Visit note: builder of wafer cleaning machines

They need the rotor for a spin rinse dryer: the part that holds one cassette of 25 wafers (200 mm) and spins it, first under deionised water, then in warm nitrogen. Volume is 100 a year. The works cost should stay under €1,800 each, with no special tooling.

- **Cassette:** 203 mm long, pushed in from the front; it must not stand out. Feet: 124 mm over their outsides, undersides 113.5 mm below the wafers' centre. Top flanges: 243 mm wide, outer corners 36.5 mm above that centre, top faces rising 23° inward. Full mass 2.5 kg, centred at mid-length, 13.5 mm below the wafers' centre.
- **Bowl:** bore 381 mm; keep 30 mm free all round for water. Depth 250 mm from motor shaft end to door. The axis tilts 10°, front end up.
- **Motor shaft:** bore 19.05 mm with a 1 mm chamfer. A 5/16-18 UNC female thread starts 51 mm inside, tightened from the front to 20.3 N m. A 4 mm slot in the end face, 13 mm off the axis, sets the parking angle. A fixed seal housing, 84 mm across, ends 4 mm behind that face; the bowl's rear wall is 20 mm behind it.
- **Duty:** rinse near 600 rpm, dry at 2,000 rpm, 70,000 runs in ten years. Nothing may bend permanently. It always runs with a cassette, now and then one without wafers.
- **Wafers:** as the cassette turns over, a wafer must be free to move 0.6 mm but may leave its slot by no more than 2 mm. No metal may touch it. Contact faces must be renewable by hand.
- **Environment:** 20 to 80 °C, traces of acid. No trapped water; none may reach the motor.
- **Handling:** 9 kg at most, for one technician.
- **Balance:** with a full cassette, 180 g mm at most at either end.

## Design

**What 2,000 rpm does to the load**

At 2,000 rpm (209 rad/s) one gram at 140 mm radius pulls outward with 6.1 N. The rotor's own members therefore matter as much as the cassette, and every gram near the rim has to earn its place. The rotor also hangs from one end on a 19 mm shaft, so it must be balanced with its load in it.

**An open welded cage**

A rolled drum is the obvious alternative. A 2 mm shell, 305 mm across and 211.5 mm long, weighs 3.2 kg; the bars and guide rods that span an open cage weigh 1.8 kg. The drum would bring the rotor to about 9.2 kg, over the limit, and would hold a film of water.

Milling from solid needs about 130 kg of steel to leave 7.8 kg, which the cost aim rules out. Casting needs tooling. Bolted joints have crevices that hold water.

So a drive plate and a front ring are joined by seven welded members, all in 316L stainless steel for the acid traces and the welding. The rim is 305 mm, which leaves 38 mm to the bowl and just covers the outermost bars at 151 mm radius. The plate is 7.5 mm thick; 12 mm would add 2.6 kg and break the mass limit. The ring is 6 mm.

**Four bars that are also the rails**

Separate rails would add parts and crevices. Instead, each of four flat bars, 31.75 x 9.5 mm, has a shoulder and a 3.2 mm lip. The feet stand on the lower shoulders, between lips 124.6 mm apart. The flanges run under the upper lips, which are turned by 23° to match.

Ten 13.5 mm holes in each bar let water out and remove 109 g. A lower bar still pulls 0.272 kg x 0.137 m x 209² = 1,630 N by its own mass, against 880 N from its half of the cassette.

Short ramps at the ring lift the cassette 0.5 mm clear of the ring's notches. Two guide rods, bent outward at the front, lead it in. It stops against two studs, 212 mm from the front face. The 10° tilt holds it there, so I leave out a latch.

**Keeping the wafers in their slots**

If the wafers' centre lay on the axis, nothing would press them into the cassette. I put it 2.5 mm toward the feet. Centrifugal force then exceeds gravity at √(9.81/0.0025) = 63 rad/s, or 600 rpm.

While the cassette turns over more slowly, two retainers above the wafers catch them. The gap is 1.3 mm and the wafer travels 1.5 mm. A wafer lying on them still has its centre 1.0 mm on the feet side, so it is thrown back by about 950 rpm. A hinged retaining bar would need opening at each loading; fixed retainers outside the cassette's path do not.

**Retainers held at both ends**

Each retainer is a 9.5 mm rod of duplex steel 2205 in a PFA sleeve, together 3.1 N per mm at full speed. As a cantilever its root would see 3.1 x 207.5²/2 ÷ 85 mm³ = 785 MPa. A support block on the front ring therefore backs up the tip.

With a rigid root that leaves 3.1 x 203²/8 ÷ 85 = 188 MPa. The plate gives a little, and I estimate 165 MPa with a local peak of 178 MPa, still to be tested. A rod of 316L, a little heavier, would reach 182 MPa there, against a least yield of 170 MPa beside the weld. Duplex steel, welded with matching filler, yields at 450 MPa or more, and above 350 MPa at 80 °C.

A 12.7 mm rod of 316L would also be strong enough but would spoil the sleeve change. A finger must press the tip 1.1 mm inward so that the sleeve's shoulder clears the block. That takes about 30 N now, and would take about 95 N with the thicker rod. So I keep the thin rod, in the stronger steel, which is as stiff as 316L.

**Balancing a load that is off centre**

The full cassette's centre is 16 mm off the axis: 2,500 g x 16 mm = 40,000 g mm toward the feet. The lower bars pull the same way. A solid 19.05 mm top bar opposite gives 482 g x 141.5 mm = 68,000 g mm. A 12.7 mm bar would give only 30,000 g mm and need added weights.

The top bar pulls 2,990 N on itself. Even with hinged ends that is 2,990 x 211.5/8 ÷ 679 mm³ = 116 MPa.

A welded weight, a hole and four shallow recesses correct the ring, and two pockets correct the plate. The weight's height and the pockets' depth allow for the duplex rods, each about 3 g lighter than in 316L. Otherwise 2 x 3 g x 105.5 mm x cos 30° = 550 g mm would be left toward the feet, about half of it at each end. Each rotor is then trimmed to its own spin test.

**Joining the motor and keeping it dry**

A stub shaft, 0.03 mm under the bore, carries the bending. A bought 4 x 10 mm dowel pin enters the motor's slot. A hardened 17-4PH drawbolt runs through the shaft, turned by a key from inside the cage, and its cone seats in the shaft. With friction of 0.15 the pull is 20,300/(0.225 + 0.608 + 1.493) = 8.7 kN, the three terms being pitch, thread and seat.

A bought FKM O-ring, 9.5 x 1.5 mm, seals round the bolt's head. A seal squashed under the head would depend on the tightening; this one has 20% squeeze whatever the torque. A labyrinth ring on the plate's back surrounds the seal housing with 2 mm clearance and flings water away. A PTFE cap leads the shaft in, so steel does not score the motor's bore.

**Making 100 a year**

Plate and ring are laser-cut blanks, faced and milled, with their rims turned. The support bars are milled from cold-drawn flat and drilled with one stock drill size. Support blocks are milled from bar. Shaft, labyrinth ring, drawbolt, cap and sleeves are turned. Round members are stock diameters cut to length, and only the guide rods are bent. Welding pulls parts out of true, so the shaft and labyrinth ring carry 0.5 mm of stock until the cage is welded.

**Order of assembly**

1. Weld the shaft, labyrinth ring, studs and retainer rods to the plate, the rods with duplex filler.
2. Clamp plate and ring round a cassette gauge; weld in the bars and guide rods.
3. Set the support blocks to a gauge on the rods; weld them and the weight to the ring.
4. Turn the shaft and labyrinth ring true, ream the pin's hole, spin with the sleeves and a full cassette in place, trim, take the sleeves off and electropolish.
5. Fit pin, sleeves and cap. Plastics go on only after the welding, away from its heat.
6. Push in the drawbolt with its O-ring.

**Check against the brief**

The buyer's answers on balance, tooling, the cassette's material and edges, and the dryer's vibration sensor hold up the release.

- Cassette inside the rotor: met, 212 mm for 203 mm.
- Cassette's feet and flanges: to be tested with the gauge after welding. The feet have 0.3 mm a side between the lips; the flanges have about 0.5 mm under theirs and 0.2 mm beside the upper shoulders, so a little weld distortion could make the cassette bind. Its edges must also be rounded enough to clear the 1.5 mm radius in the bars' corners. Heat tightens the fit: at 80 °C a PFA cassette would outgrow the steel by about 0.4 mm a side at the feet, more than their 0.3 mm. I ask the buyer for its material and edge radii; the bars' spacing and corner radius must then be set to suit.
- Water gap: met, 38 mm for 30 mm.
- Depth: met, 225.5 mm of the 250 mm ahead of the motor shaft's end. Behind it, the labyrinth ring clears the seal housing by 2 mm and the rear wall by 7.5 mm.
- Motor connection: met by size; the bolt passes the start of the thread by 11 mm.
- Wafer movement: met, 1.5 mm for 0.6 to 2 mm, or about 1.0 mm when the cassette has dropped against the upper lips.
- No metal on wafers: met; the retainers touch them only with PFA.
- Renewable by hand: met by the 30 N estimate; to be tried on the first rotor.
- Mass: met, 7.8 kg for 9 kg.
- Balance: missed with the cassette to one side. With it central I estimate about 65 g mm at the ring and at most 135 g mm at the plate, to be tested on each rotor. Lying 0.2 mm to one side, the cassette adds about 250 g mm at each end, which breaks the limit. Trimming cannot cure that and a closer fit could bind, so I ask the buyer whether 430 g mm at either end (the 180 allowed + 250) is acceptable with the cassette to one side.
- No permanent bending: to be tested. The retainer's root has an estimated peak of 178 MPa against 350 MPa at 80 °C. The bars' holes are the weakest place, at an estimated local 270 MPa against 310 MPa, with less in hand at 80 °C; their yield at that heat must be established before release, and the holes made smaller if it does not clear the 270 MPa. 2,000 rpm is the limit.
- 70,000 runs: to be tested; I estimate 100,000 or more for the retainer's weld.
- Cassette without wafers: met by estimate, about 95 MPa at the shaft's root against 170 MPa. The missing wafers leave 145 N at 115 mm, or 30 MPa; the drawbolt adds 50 MPa and the weight the rest.
- Temperature, acid and a dry motor: to be tested. No trapped water: missed until the shaft's bore is plugged. Water may creep between sleeve and rod, or stay in the shaft's bore in front of the drawbolt. That bore is 17 mm long and the tilt slopes it down to the bolt's head, so it needs a removable plug, which is not in the model yet; the drying time at the sleeves has to be worked out. The sleeves have 2.0 mm of room for about 1.4 mm of growth.
- Cost: not costed; the works cost at 100 a year has to be worked out against the €1,800. Stock sections and laser blanks serve it. The cage does need a welding fixture and a cassette gauge, so "no special tooling" holds only for the single parts. I ask the buyer whether these two may stand.

One hazard stays open. The balance relies on the cassette. Started empty, the rotor pulls 1,750 N at 115 mm from the shaft's shoulder, about 350 MPa in the shaft, and bends it. The rotor's manual therefore makes it a condition that the dryer holds at 600 rpm, where the pull is only 1,750 x 0.3² = 158 N, until a vibration sensor on the motor shows that the cassette is in. The sensor belongs to the dryer and is not in this model; I ask the buyer to confirm that it is fitted.

design.py (build123d, millimetres) builds the pieces and their assembly, and ends with product, the parts list, where each made piece names the folder of its shop programs. Its other words: bodies: what moves as one, the first standing still; joins: how the copies of a body hold; joints: a tree, each at 0 in the pose drawn; holds_by: the pair that keeps a setting, or hand, or load; stops: copies that meet at the end of a range; order: each copy with the way it comes from, and how far; show: about six seconds of the product at work; stands: false if it is held, hung or bolted down; mounted: what a wall, door or bench holds; comes_out: pulls right out; spins: how it spins; part_of: the larger machine; carries: the load of its use; yearly: how many are made in a year; spec: the ratings, loads, sizes and flows of such a product.

FILE: design.py
"""Spin rinse dryer rotor for one 200 mm cassette, standing on its front ring.

The spin axis is z. In the loading position -x is up: retainers above, cassette feet below.
"""
from math import cos, pi, radians, sin, tan

from build123d import *


ROTOR_D = 305
CAGE_L = 211.5
RIM_CHAMFER = 0.6
EDGE = 0.5
TRUING = 0.5  # stock on the running faces, turned off the welded cage

# The load: a 200 mm cassette with 25 wafers, which lies against the stops. The rotor is never spun without it.
RPM = 2000
LOAD_GRAMS, LOAD_OFFSET = 2500, 16  # its centre lies at mid-length, toward the lower bars

# Front ring
RING_T = 6
OPENING_R = 124
NOTCH_R = 2.5
NOTCH_RELIEF = 0.5  # behind shoulder and lip; their ramps lift the cassette off the ring

# Drive plate, with the labyrinth ring that runs round the bowl's seal housing
PLATE_T = 7.5
PLATE_Z = RING_T + CAGE_L
LABYRINTH_D, LABYRINTH_BORE = 94, 88
LABYRINTH_H, LABYRINTH_SEAT, LABYRINTH_PLAY = 14, 1, 0.1
FOOT_D, FOOT_BORE, FOOT_H = LABYRINTH_D + 2 * TRUING, LABYRINTH_BORE - 2 * TRUING, 3  # its welded foot
STOP_D, STOP_H, STOP_Y = 6.35, 5.5, 61
STOP_SEAT_D, SEAT_DEPTH = 6.4, 3
ROD_SEAT_D, ROD_SEAT_DEPTH, ROD_WELD = 9.6, 4, 2.5  # blind seats, countersunk for a weld that seals the wet side

# Balance in two planes, with the load. These are the nominal sizes; each welded rotor is cut to its own spin test.
WEIGHT_D, WEIGHT_H, WEIGHT_CHAMFER = 20, 18.2, 1
WEIGHT_R, WEIGHT_ANGLE = 139, -14.6
TRIM_HOLE_D, TRIM_HOLE_R, TRIM_HOLE_ANGLE = 11.5, 138.5, 84
RECESS_D, RECESS_DEPTH, RECESS_ANGLES = 20, 2, (220, 235, 295, 310)  # in the ring's front face
POCKET_D, POCKET_R, FLOOR_R = 27, 134, 0.5
POCKET_DEPTH, POCKET_ANGLES = 1.7, (-15, 15)  # their depth and their side of the cage

# Support bars of cold-drawn 1-1/4 x 3/8 inch flat; the cassette runs in the corner of shoulder and lip
BAR_W, BAR_T = 31.75, 9.525
SHOULDER_W, LIP_T, LIP_ROOT_R, LIP_SETBACK = 20, 3.2, 1.5, 16.5
RAMP_L, RAMP_DEPTH = 4.5, 1.5
BAR_HOLE_D, BAR_HOLE_PITCH, BAR_HOLES = 13.5, 19.2, 10
UPPER_BAR = (-29.5, 141.5, 247)  # x and y of the outer corner, and the way the lip points
LOWER_BAR = (136, 65.5, 180)

# Round members of cold-drawn bar
TOP_BAR_D, TOP_BAR_R = 19.05, 141.5
ROD_D = 9.525
GUIDE_R, GUIDE_ANGLE, GUIDE_BEND_R, GUIDE_FOOT = 111.5, 70, 15, 37
GUIDE_H = CAGE_L - ROD_D / 2

# Retainers: 1.3 clear of a SEMI M1 200 mm wafer that lies 2.5 off the axis.
# They catch the wafers as the cassette turns over at low speed; at drying speed the wafers lie in their slots.
RETAINER_R, RETAINER_ANGLES = 105.5, (150, 210)
RETAINER_L = 207.5
RETAINER_LEAD_IN = (1.5, 0.7)  # on the rod's tip and the sleeve's rear end
SLEEVE_D, SLEEVE_L = 12.7, 206  # reamed to a push fit on the rod; it has 2 of room to grow when hot
NECK_D, NECK_L = 11.3, 7.5  # its shoulder catches behind the support until a finger presses the rod inward
SUPPORT_W, SUPPORT_H, SUPPORT_TOE_H, SUPPORT_ARM_Z = 25.4, 11, 4, 5.5
SUPPORT_TIP, SUPPORT_CREST, SUPPORT_TOE = 3, 20.5, 34  # outward from the retainer's axis
SUPPORT_HEEL = OPENING_R - RETAINER_R
SUPPORT_CORNER_R, SUPPORT_CREST_R = 6, 10
CRADLE_D = NECK_D + 0.05

# Stub shaft: 3/4 inch quick disconnect, its clearance off the shaft
SHAFT_D, SHAFT_L = 19.05 - 0.03, 52
HUB_L, ROOT_R = 8, 1  # the shoulder bears on the motor shaft, whose bore's chamfer clears the radius
HUB_BORE, HUB_RECESS, HUB_PLAY = 36, 37, 0.05  # the step keeps the plate from coming off forward
HUB_BEVEL = (2.5, 1.5)  # a vee in each face, welded right through and dressed flush
PASSAGE_D = 8.1
SEAL_BORE = 12
SEAL_BORE_DEPTH, BORE_LEAD_IN = 27, (1, 0.4)
SEAT_ANGLE = 60  # the cone that takes the drawbolt's pull
PIN_D, PIN_R = 4, 13  # clear of the root radius
PIN_ANGLE, PIN_L, PIN_HOLE_D, PIN_DEPTH = 24, 10, PIN_D - 0.02, 5.5
CAP_D, CAP_H, CAP_EDGE_R, CAP_BORE = 18.8, 5.5, 2.5, 8.5
CAP_SPIGOT_D, CAP_SPIGOT_L, CAP_SEAT_DEPTH = SEAL_BORE + 0.08, 8, 8.5  # pressed in and drawn out by hand

# Drawbolt with 5/16-18 UNC for the motor's through-bolt, backed off inside the shaft
BOLT_D, BOLT_PITCH = 7.85, 25.4 / 18  # class 2A
BOLT_L, THREAD_L, BOLT_CHAMFER = 43, 16, 1
CENTRE_D, CENTRE_DEPTH = 2.3, 2
HEAD_D, HEAD_H = SEAL_BORE - 0.2, 10
SOCKET_AF, SOCKET_DEPTH, PILOT_D, PILOT_DEPTH = 6.4, 5, 6.4, 6  # 1/4 inch key
ORING_BORE, ORING_CORD = 9.5, 1.5
GROOVE_D, GROOVE_W, GROOVE_Z = 9.6, 2, 2.5
BOLT_TRAVEL = 14

STANDING = (Align.CENTER, Align.CENTER, Align.MIN)
LEFT, RIGHT = 1, -1


def polar(r, angle):
    return r * cos(radians(angle)), r * sin(radians(angle))


def radial(r, angle, z):
    """A place on the rotor, its x pointing outward."""
    return Location((*polar(r, angle), z), (0, 0, angle))


def bar_place(bar, side, z=RING_T):
    x, y, angle = bar
    return Location((x, side * y, z), (0, 0, side * angle))


def bar_point(bar, across, through):
    """A point of a left bar's section, on the ring."""
    point = (bar_place(bar, LEFT) * Pos(across, through)).position
    return point.X, point.Y


def seat_z(d):
    """Where the drawbolt's seat is d across, from the plate's inner face."""
    return SEAL_BORE_DEPTH + (SEAL_BORE - d) / 2 / tan(radians(SEAT_ANGLE / 2))


def hub_seam(play=0):
    """The plate's side of the hub weld, or with play the shaft's side, as radius and z."""
    (depth, width), collar, spigot = HUB_BEVEL, (HUB_RECESS - play) / 2, (HUB_BORE - play) / 2
    flare = -width if play else width
    return [(collar + flare, 0), (collar, depth), (collar, PLATE_T / 2),
            (spigot, PLATE_T / 2), (spigot, PLATE_T - depth), (spigot + flare, PLATE_T)]


def circles(part, d):
    return part.edges().filter_by(GeomType.CIRCLE).filter_by(lambda e: abs(2 * e.radius - d) < 1e-4).sort_by(Axis.Z)


def ring_opening():
    """Round, and cut back to the bars' shoulders for the cassette's flanges and feet."""
    shoulder, lip = SHOULDER_W - NOTCH_RELIEF, LIP_T - NOTCH_RELIEF
    foot_x, foot_y = bar_point(LOWER_BAR, shoulder, lip)
    _, arch_y = bar_point(LOWER_BAR, shoulder, BAR_T)
    with BuildSketch() as opening:
        Circle(OPENING_R)
        Rectangle(foot_x, 2 * foot_y, align=(Align.MIN, Align.CENTER))
        with BuildLine():
            arch = ThreePointArc((foot_x, -arch_y), (OPENING_R + 1, 0), (foot_x, arch_y))
            Line(arch @ 1, arch @ 0)
        make_face()
        for side in (LEFT, RIGHT):
            with Locations(bar_place(UPPER_BAR, side, 0) * Pos(shoulder + BAR_W / 2, side * (lip + BAR_W / 2))):
                Rectangle(BAR_W, BAR_W)
        fillet(opening.vertices().filter_by(lambda v: abs(v.Y) > 1), NOTCH_R)
    return opening.sketch


def make_front_ring():
    with BuildPart() as ring:
        Cylinder(ROTOR_D / 2, RING_T, align=STANDING)
        chamfer(circles(ring, ROTOR_D), RIM_CHAMFER)
        extrude(ring_opening(), RING_T, dir=(0, 0, 1), mode=Mode.SUBTRACT)
        chamfer(ring.edges(Select.LAST).filter_by(Plane.XY), EDGE)
        with Locations(polar(TRIM_HOLE_R, TRIM_HOLE_ANGLE)):
            Hole(TRIM_HOLE_D / 2)
        chamfer(circles(ring, TRIM_HOLE_D), EDGE)
        with Locations(*[polar(TRIM_HOLE_R, a) for a in RECESS_ANGLES]):
            Hole(RECESS_D / 2, RECESS_DEPTH)
        chamfer(circles(ring, RECESS_D).group_by(Axis.Z)[0], EDGE)
        fillet(circles(ring, RECESS_D).group_by(Axis.Z)[-1], FLOOR_R)
    return ring.part


def make_drive_plate():
    with BuildPart() as plate:
        Cylinder(ROTOR_D / 2, PLATE_T, align=STANDING)
        chamfer(circles(plate, ROTOR_D), RIM_CHAMFER)
        with BuildSketch(Plane.XZ):
            Polygon((0, 0), *hub_seam(), (0, PLATE_T), align=None)
        revolve(mode=Mode.SUBTRACT)
        with Locations(*[polar(RETAINER_R, a) for a in RETAINER_ANGLES]):
            Hole(ROD_SEAT_D / 2, ROD_SEAT_DEPTH)
        chamfer(circles(plate, ROD_SEAT_D).group_by(Axis.Z)[0], ROD_WELD)
        with Locations((0, STOP_Y), (0, -STOP_Y)):
            Hole(STOP_SEAT_D / 2, SEAT_DEPTH)
        with BuildSketch(Plane.XY.offset(PLATE_T)):  # seat of the labyrinth ring
            Circle((FOOT_D + LABYRINTH_PLAY) / 2)
            Circle((FOOT_BORE - LABYRINTH_PLAY) / 2, mode=Mode.SUBTRACT)
        extrude(amount=-LABYRINTH_SEAT, mode=Mode.SUBTRACT)
        with Locations(*[radial(POCKET_R, a, PLATE_T) for a in POCKET_ANGLES]):  # balance pockets
            Hole(POCKET_D / 2, POCKET_DEPTH)
        chamfer(circles(plate, POCKET_D).group_by(Axis.Z)[-1], EDGE)
        fillet(circles(plate, POCKET_D).group_by(Axis.Z)[0], FLOOR_R)
    return plate.part


def support_bar(side):
    with BuildPart() as bar:
        with BuildSketch() as section:
            corners = [(0, 0), (BAR_W, 0), (BAR_W, LIP_T), (SHOULDER_W, LIP_T), (SHOULDER_W, BAR_T), (0, BAR_T)]
            Polygon(*corners, align=None)
            fillet(section.vertices().sort_by_distance((SHOULDER_W, LIP_T))[0], LIP_ROOT_R)
            chamfer(section.vertices().group_by(Axis.X)[-1], EDGE)
        extrude(amount=CAGE_L)
        for z, depth in ((0, RAMP_DEPTH), (2 * RAMP_L, -RAMP_DEPTH)):  # the ramp that leads the cassette in
            with BuildSketch(Plane.XY.offset(z)), Locations((SHOULDER_W - depth, LIP_T - depth)):
                RectangleRounded(BAR_W, BAR_W, LIP_ROOT_R, align=Align.MIN)
        loft(mode=Mode.SUBTRACT)
        with Locations((SHOULDER_W, 0, CAGE_L - LIP_SETBACK)):  # room for the torch at the plate
            Box(BAR_W, BAR_T, LIP_SETBACK, align=Align.MIN, mode=Mode.SUBTRACT)
        with BuildSketch(Plane.XZ):
            with Locations((SHOULDER_W / 2, CAGE_L / 2)), GridLocations(0, BAR_HOLE_PITCH, 1, BAR_HOLES):
                Circle(BAR_HOLE_D / 2)
        extrude(amount=-BAR_T, mode=Mode.SUBTRACT)
        if side == RIGHT:
            mirror(about=Plane.XZ, mode=Mode.REPLACE)
    return bar.part


def make_left_support_bar():
    return support_bar(LEFT)


def make_right_support_bar():
    return support_bar(RIGHT)


def make_top_bar():
    with BuildPart() as bar:
        Cylinder(TOP_BAR_D / 2, CAGE_L, align=STANDING)
        chamfer(circles(bar, TOP_BAR_D), EDGE)
    return bar.part


def make_guide_rod():
    with BuildPart() as rod:
        with BuildLine(Plane.XZ):
            FilletPolyline((0, 0), (0, -GUIDE_H), (GUIDE_FOOT, -GUIDE_H), radius=GUIDE_BEND_R)
        with BuildSketch():
            Circle(ROD_D / 2)
        sweep()
    return rod.part


def make_retainer_rod():
    r, top, (lead_l, lead_r) = ROD_D / 2, RETAINER_L + ROD_SEAT_DEPTH, RETAINER_LEAD_IN
    with BuildPart() as rod:
        with BuildSketch(Plane.XZ):
            Polygon((0, 0), (r - lead_r, 0), (r, lead_l), (r, top), (0, top), align=None)
        revolve()
        chamfer(circles(rod, ROD_D)[-1], EDGE)
    return rod.part


def make_retainer_sleeve():
    r, (lead_l, lead_r) = SLEEVE_D / 2, RETAINER_LEAD_IN
    with BuildPart() as sleeve:
        with BuildSketch(Plane.XZ):
            Polygon((0, 0), (NECK_D / 2, 0), (NECK_D / 2, NECK_L), (r, NECK_L), (r, SLEEVE_L - lead_l),
                    (r - lead_r, SLEEVE_L), (0, SLEEVE_L), align=None)
        revolve()
        Hole(ROD_D / 2)
    return sleeve.part


def support_plan():
    with BuildSketch() as plan:
        with Locations((SUPPORT_TIP, 0)):
            Rectangle(SUPPORT_TOE - SUPPORT_TIP, SUPPORT_W, align=(Align.MIN, Align.CENTER))
        fillet(plan.vertices().group_by(Axis.X)[0], SUPPORT_CORNER_R)
        Circle(CRADLE_D / 2, mode=Mode.SUBTRACT)  # backs up the sleeve's neck, so that no steel rubs on steel
    return plan.sketch


def make_retainer_support():
    with BuildPart() as support:
        with BuildSketch(Plane.XZ) as side:
            Polygon((SUPPORT_HEEL, 0), (SUPPORT_TOE, 0), (SUPPORT_TOE, SUPPORT_TOE_H), (SUPPORT_CREST, SUPPORT_H),
                    (SUPPORT_TIP, SUPPORT_H), (SUPPORT_TIP, SUPPORT_ARM_Z), (SUPPORT_HEEL, SUPPORT_ARM_Z), align=None)
            fillet(side.vertices().sort_by_distance((SUPPORT_CREST, SUPPORT_H))[0], SUPPORT_CREST_R)
        extrude(amount=SUPPORT_W / 2, both=True)
        extrude(support_plan(), SUPPORT_H, mode=Mode.INTERSECT)
    return support.part


def make_cassette_stop():
    with BuildPart() as stop:
        Cylinder(STOP_D / 2, STOP_H + SEAT_DEPTH, align=STANDING)
        chamfer(circles(stop, STOP_D)[0], EDGE)
    return stop.part


def make_balance_weight():
    with BuildPart() as weight:
        Cylinder(WEIGHT_D / 2, WEIGHT_H, align=STANDING)
        chamfer(circles(weight, WEIGHT_D)[-1], WEIGHT_CHAMFER)
    return weight.part


def make_labyrinth_ring():
    with BuildPart() as ring:
        for d, bore, height in ((FOOT_D, FOOT_BORE, FOOT_H), (LABYRINTH_D, LABYRINTH_BORE, LABYRINTH_H)):
            with BuildSketch():
                Circle(d / 2)
                Circle(bore / 2, mode=Mode.SUBTRACT)
            extrude(amount=height)
        chamfer(ring.edges().group_by(Axis.Z)[-1], EDGE)
    return ring.part


def shaft_bores():
    """Seal bore and seat, then passage and cap seat, as radius and z."""
    r, passage, floor, (lead_l, lead_r) = SEAL_BORE / 2, PASSAGE_D / 2, SHAFT_L - CAP_SEAT_DEPTH, BORE_LEAD_IN
    return ([(r + lead_r, 0), (r, lead_l), (r, SEAL_BORE_DEPTH), (passage, seat_z(PASSAGE_D))],
            [(passage, floor), (r, floor), (r, SHAFT_L - lead_l), (r + lead_r, SHAFT_L)])


def make_stub_shaft():
    seam, (seal_bore, cap_seat) = hub_seam(HUB_PLAY), shaft_bores()
    with BuildPart() as shaft:
        with BuildSketch(Plane.XZ):
            Polygon((0, 0), *seam, (seam[-1][0], HUB_L), (SHAFT_D / 2, HUB_L), (SHAFT_D / 2, SHAFT_L), (0, SHAFT_L), align=None)
        revolve()
        fillet(circles(shaft, SHAFT_D)[0], ROOT_R)
        with BuildSketch(Plane.XZ):
            Polygon((0, 0), *seal_bore, *cap_seat, (0, SHAFT_L), align=None)
        revolve(mode=Mode.SUBTRACT)
        with Locations((PIN_R, 0, HUB_L)):
            Hole(PIN_HOLE_D / 2, PIN_DEPTH)
    return shaft.part


def make_shaft_cap():
    with BuildPart() as cap:
        Cylinder(CAP_D / 2, CAP_H, align=STANDING)
        fillet(circles(cap, CAP_D)[-1], CAP_EDGE_R)
        with Locations((0, 0, -CAP_SPIGOT_L)):
            Cylinder(CAP_SPIGOT_D / 2, CAP_SPIGOT_L, align=STANDING)
        Hole(CAP_BORE / 2)
    return cap.part


def make_drawbolt():
    with BuildPart() as bolt:
        Cylinder(HEAD_D / 2, HEAD_H, align=STANDING)
        with Locations((0, 0, HEAD_H)):
            Cone(HEAD_D / 2, BOLT_D / 2, seat_z(BOLT_D) - seat_z(HEAD_D), align=STANDING)
            Cylinder(BOLT_D / 2, BOLT_L, align=STANDING)
        chamfer(circles(bolt, HEAD_D)[0], EDGE)
        chamfer(circles(bolt, BOLT_D)[-1], BOLT_CHAMFER)
        with BuildSketch(Plane.XY.offset(GROOVE_Z)):
            Circle(HEAD_D)
            Circle(GROOVE_D / 2, mode=Mode.SUBTRACT)
        extrude(amount=GROOVE_W / 2, both=True, mode=Mode.SUBTRACT)
        with Locations((0, 0, HEAD_H + BOLT_L - CENTRE_DEPTH)):
            Cone(0, CENTRE_D / 2, CENTRE_DEPTH, align=STANDING, mode=Mode.SUBTRACT)
        Hole(PILOT_D / 2, PILOT_DEPTH)
        with BuildSketch():
            RegularPolygon(SOCKET_AF / 2, 6, major_radius=False)
        extrude(amount=SOCKET_DEPTH, mode=Mode.SUBTRACT)
    return bolt.part


def make_o_ring():
    with BuildPart() as ring:
        Torus((ORING_BORE + ORING_CORD) / 2, ORING_CORD / 2)
    return ring.part


def make_alignment_pin():
    with BuildPart() as pin:
        Cylinder(PIN_D / 2, PIN_L, align=STANDING)
        chamfer(circles(pin, PIN_D), PIN_D / 10)
    return pin.part


BOLT_Z = PLATE_Z + seat_z(HEAD_D) - HEAD_H - BOLT_TRAVEL

if __name__ == "__main__":
    left_bar, right_bar, guide, stop = make_left_support_bar(), make_right_support_bar(), make_guide_rod(), make_cassette_stop()
    rod, sleeve, support = make_retainer_rod(), make_retainer_sleeve(), make_retainer_support()
    assembly = Compound(children=[
        Location((0, 0, 0)) * make_front_ring(),  # Front ring-1
        Location((0, 0, PLATE_Z)) * make_drive_plate(),  # Drive plate-1
        *[bar_place(bar, LEFT) * left_bar for bar in (UPPER_BAR, LOWER_BAR)],  # Left support bar
        *[bar_place(bar, RIGHT) * right_bar for bar in (UPPER_BAR, LOWER_BAR)],  # Right support bar
        Location((-TOP_BAR_R, 0, RING_T)) * make_top_bar(),  # Top bar-1
        *[radial(GUIDE_R, side * GUIDE_ANGLE, PLATE_Z) * guide for side in (LEFT, RIGHT)],  # Guide rod
        *[radial(RETAINER_R, a, PLATE_Z - RETAINER_L) * rod for a in RETAINER_ANGLES],  # Retainer rod
        *[radial(RETAINER_R, a, PLATE_Z - RETAINER_L) * sleeve for a in RETAINER_ANGLES],  # Retainer sleeve
        *[radial(RETAINER_R, a, RING_T) * support for a in RETAINER_ANGLES],  # Retainer support
        *[Location((0, side * STOP_Y, PLATE_Z - STOP_H)) * stop for side in (LEFT, RIGHT)],  # Cassette stop
        radial(WEIGHT_R, WEIGHT_ANGLE, RING_T) * make_balance_weight(),  # Balance weight-1
        Location((0, 0, PLATE_Z + PLATE_T - LABYRINTH_SEAT)) * make_labyrinth_ring(),  # Labyrinth ring-1
        radial(0, PIN_ANGLE, PLATE_Z) * make_stub_shaft(),  # Stub shaft-1
        radial(PIN_R, PIN_ANGLE, PLATE_Z + HUB_L - PIN_DEPTH) * make_alignment_pin(),  # Alignment pin-1
        Location((0, 0, PLATE_Z + SHAFT_L)) * make_shaft_cap(),  # Shaft cap-1
        Location((0, 0, BOLT_Z)) * make_drawbolt(),  # Drawbolt-1
        Location((0, 0, BOLT_Z + GROOVE_Z)) * make_o_ring(),  # O-ring-1
    ])


def steel(folder, grade="316L"):
    return {"folder": folder, "material": f"stainless steel {grade}", "finish": "polished stainless steel"}


def pair(name):
    return [f"{name}-1", f"{name}-2"]


def pull(copies, grams, r, angle):
    """The centrifugal force of a mass at full speed."""
    return {"on": copies, "newtons": round(grams * r * (RPM * pi / 30) ** 2 / 1e6), "way": [*polar(1, angle), 0]}


BARS = [*pair("Left support bar"), *pair("Right support bar")]
SPANNING = [*BARS, "Top bar-1", *pair("Guide rod")]
BEHIND_PLATE = ["Stub shaft-1", "Labyrinth ring-1"]
IN_PLATE = [*pair("Retainer rod"), *pair("Cassette stop")]
ON_RING = [*pair("Retainer support"), "Balance weight-1"]
UP, DOWN = [0, 0, 1], [0, 0, -1]

product = {
    "name": "Spin rinse dryer rotor",
    "yearly": 100,
    "part_of": "spin rinse dryer",
    "stands": False, "mounted": ["Stub shaft-1"],
    "pieces": {
        "Front ring": steel("front_ring"),
        "Drive plate": steel("drive_plate"),
        "Left support bar": steel("left_support_bar"),
        "Right support bar": steel("right_support_bar"),
        "Top bar": steel("top_bar"),
        "Guide rod": steel("guide_rod"),
        "Retainer rod": steel("retainer_rod", "2205"),  # duplex, as 316L could yield beside the weld
        "Retainer sleeve": {"folder": "retainer_sleeve", "material": "PFA", "finish": "clear"},  # translucent
        "Retainer support": steel("retainer_support"),
        "Cassette stop": steel("cassette_stop"),
        "Balance weight": steel("balance_weight"),
        "Labyrinth ring": steel("labyrinth_ring"),
        "Stub shaft": steel("stub_shaft"),
        "Shaft cap": {"folder": "shaft_cap", "material": "PTFE", "finish": "white plastic"},
        "Drawbolt": steel("drawbolt", "17-4PH"),  # hardened for 20 N m, and against galling
        "Alignment pin": {"bought": f"ISO2338 {PIN_D}x{PIN_L}", "material": "stainless steel 316", "finish": "stainless steel"},
        "O-ring": {"bought": f"ORING {ORING_BORE}x{ORING_CORD}", "material": "rubber FKM", "finish": "black rubber"},
    },
    "bodies": {"rotor": ["Drive plate-1"], "drawbolt": ["Drawbolt-1", "O-ring-1"]},
    "joins": [  # TIG all round with 316L filler, 2209 at the retainer rods, in a fixture round a cassette gauge; the weld metal is not drawn
        *[[copy, "Drive plate-1", "weld"] for copy in SPANNING + BEHIND_PLATE + IN_PLATE],
        *[[copy, "Front ring-1", "weld"] for copy in SPANNING + ON_RING],
        *[[*copies, "snap"] for copies in zip(pair("Retainer sleeve"), pair("Retainer support"))],  # the long rod is its spring
        ["Alignment pin-1", "Stub shaft-1", "press"],
        ["Shaft cap-1", "Stub shaft-1", "press"],
    ],
    "joints": [  # a screw whose nut is the through-bolt of the dryer; the O-ring holds it only while backed off
        {"name": "tighten", "type": "turn-slide", "on": "rotor", "moves": "drawbolt", "at": [0, 0, BOLT_Z], "axis": UP,
         "range": [-SHAFT_L - CAP_H, BOLT_TRAVEL], "comes_out": True, "holds_by": ["O-ring-1", "Stub shaft-1"]},
    ],
    "stops": [{"joint": "tighten.slide", "at": BOLT_TRAVEL, "between": ["Drawbolt-1", "Stub shaft-1"]}],
    "spins": {"axis": UP, "at": [0, 0, 0]},
    "order": [
        {"put": ["Drive plate-1"]},
        {"put": ["Stub shaft-1"], "from": DOWN, "travel": SHAFT_L + 10},
        {"put": ["Labyrinth ring-1"], "from": UP, "travel": SHAFT_L},
        {"put": IN_PLATE, "from": DOWN, "travel": 20},
        {"put": SPANNING, "from": DOWN, "travel": CAGE_L},
        {"put": ["Front ring-1"], "from": DOWN, "travel": 40},
        *[{"put": [copy], "from": [*polar(1, a), 0], "travel": 60}  # each support is set to a gauge bush on its rod
          for copy, a in zip(ON_RING, (*RETAINER_ANGLES, WEIGHT_ANGLE))],
        {"put": ["Alignment pin-1"], "from": UP, "travel": SHAFT_L},
        {"put": pair("Retainer sleeve"), "from": DOWN, "travel": PLATE_Z + 10},
        {"put": ["Shaft cap-1"], "from": UP, "travel": 20},
        {"group": "bolt", "steps": [{"put": ["Drawbolt-1"]}, {"put": ["O-ring-1"], "from": DOWN, "travel": 20}]},
        {"put": ["@bolt"], "from": DOWN, "travel": PLATE_Z + SHAFT_L + CAP_H},
    ],
    "show": [{"move": {"tighten.slide": BOLT_TRAVEL, "tighten.turn": 360 * BOLT_TRAVEL / BOLT_PITCH}, "seconds": 2},
             {"move": {"spin": 1080}, "seconds": 4, "steady": True}],
    "carries": [  # all at once: the load, and each long member's own mass at its centre
        pull(["Left support bar-2", "Right support bar-2"], LOAD_GRAMS, LOAD_OFFSET, 0),
        pull(["Top bar-1"], 482, TOP_BAR_R, 180),
        *[pull([f"{hand} support bar-{n}"], 272, r, side * angle)
          for hand, side in (("Left", LEFT), ("Right", RIGHT)) for n, r, angle in ((1, 131, 103.5), (2, 137, 26.5))],
        *[pull([copy], 135, 114.5, side * GUIDE_ANGLE) for copy, side in zip(pair("Guide rod"), (LEFT, RIGHT))],
        *[pull([copy], 140, RETAINER_R, a) for copy, a in zip(pair("Retainer rod"), RETAINER_ANGLES)],
    ],
    "spec": {
        "size": [ROTOR_D, ROTOR_D, PLATE_Z + SHAFT_L + CAP_H], "grams": 7800,
        "wafer": 200, "rpm": RPM, "range_c": [20, 80], "meets": ["deionised water", "nitrogen"],
        "loads": [{"joint": "tighten.turn", "newton_metres": 20.3}],
        "wetted": ["Drive plate-1", "Front ring-1", *SPANNING, *BEHIND_PLATE, *IN_PLATE, *ON_RING, *pair("Retainer sleeve"),
                   "Alignment pin-1", "Drawbolt-1", "O-ring-1"],
        "mates": [["Stub shaft-1", "motor bore 19.05", [0, 0, PLATE_Z + HUB_L], UP],
                  ["Drawbolt-1", "5/16-18 UNC"], *[[bar, "cassette 200"] for bar in BARS]],
    },
}
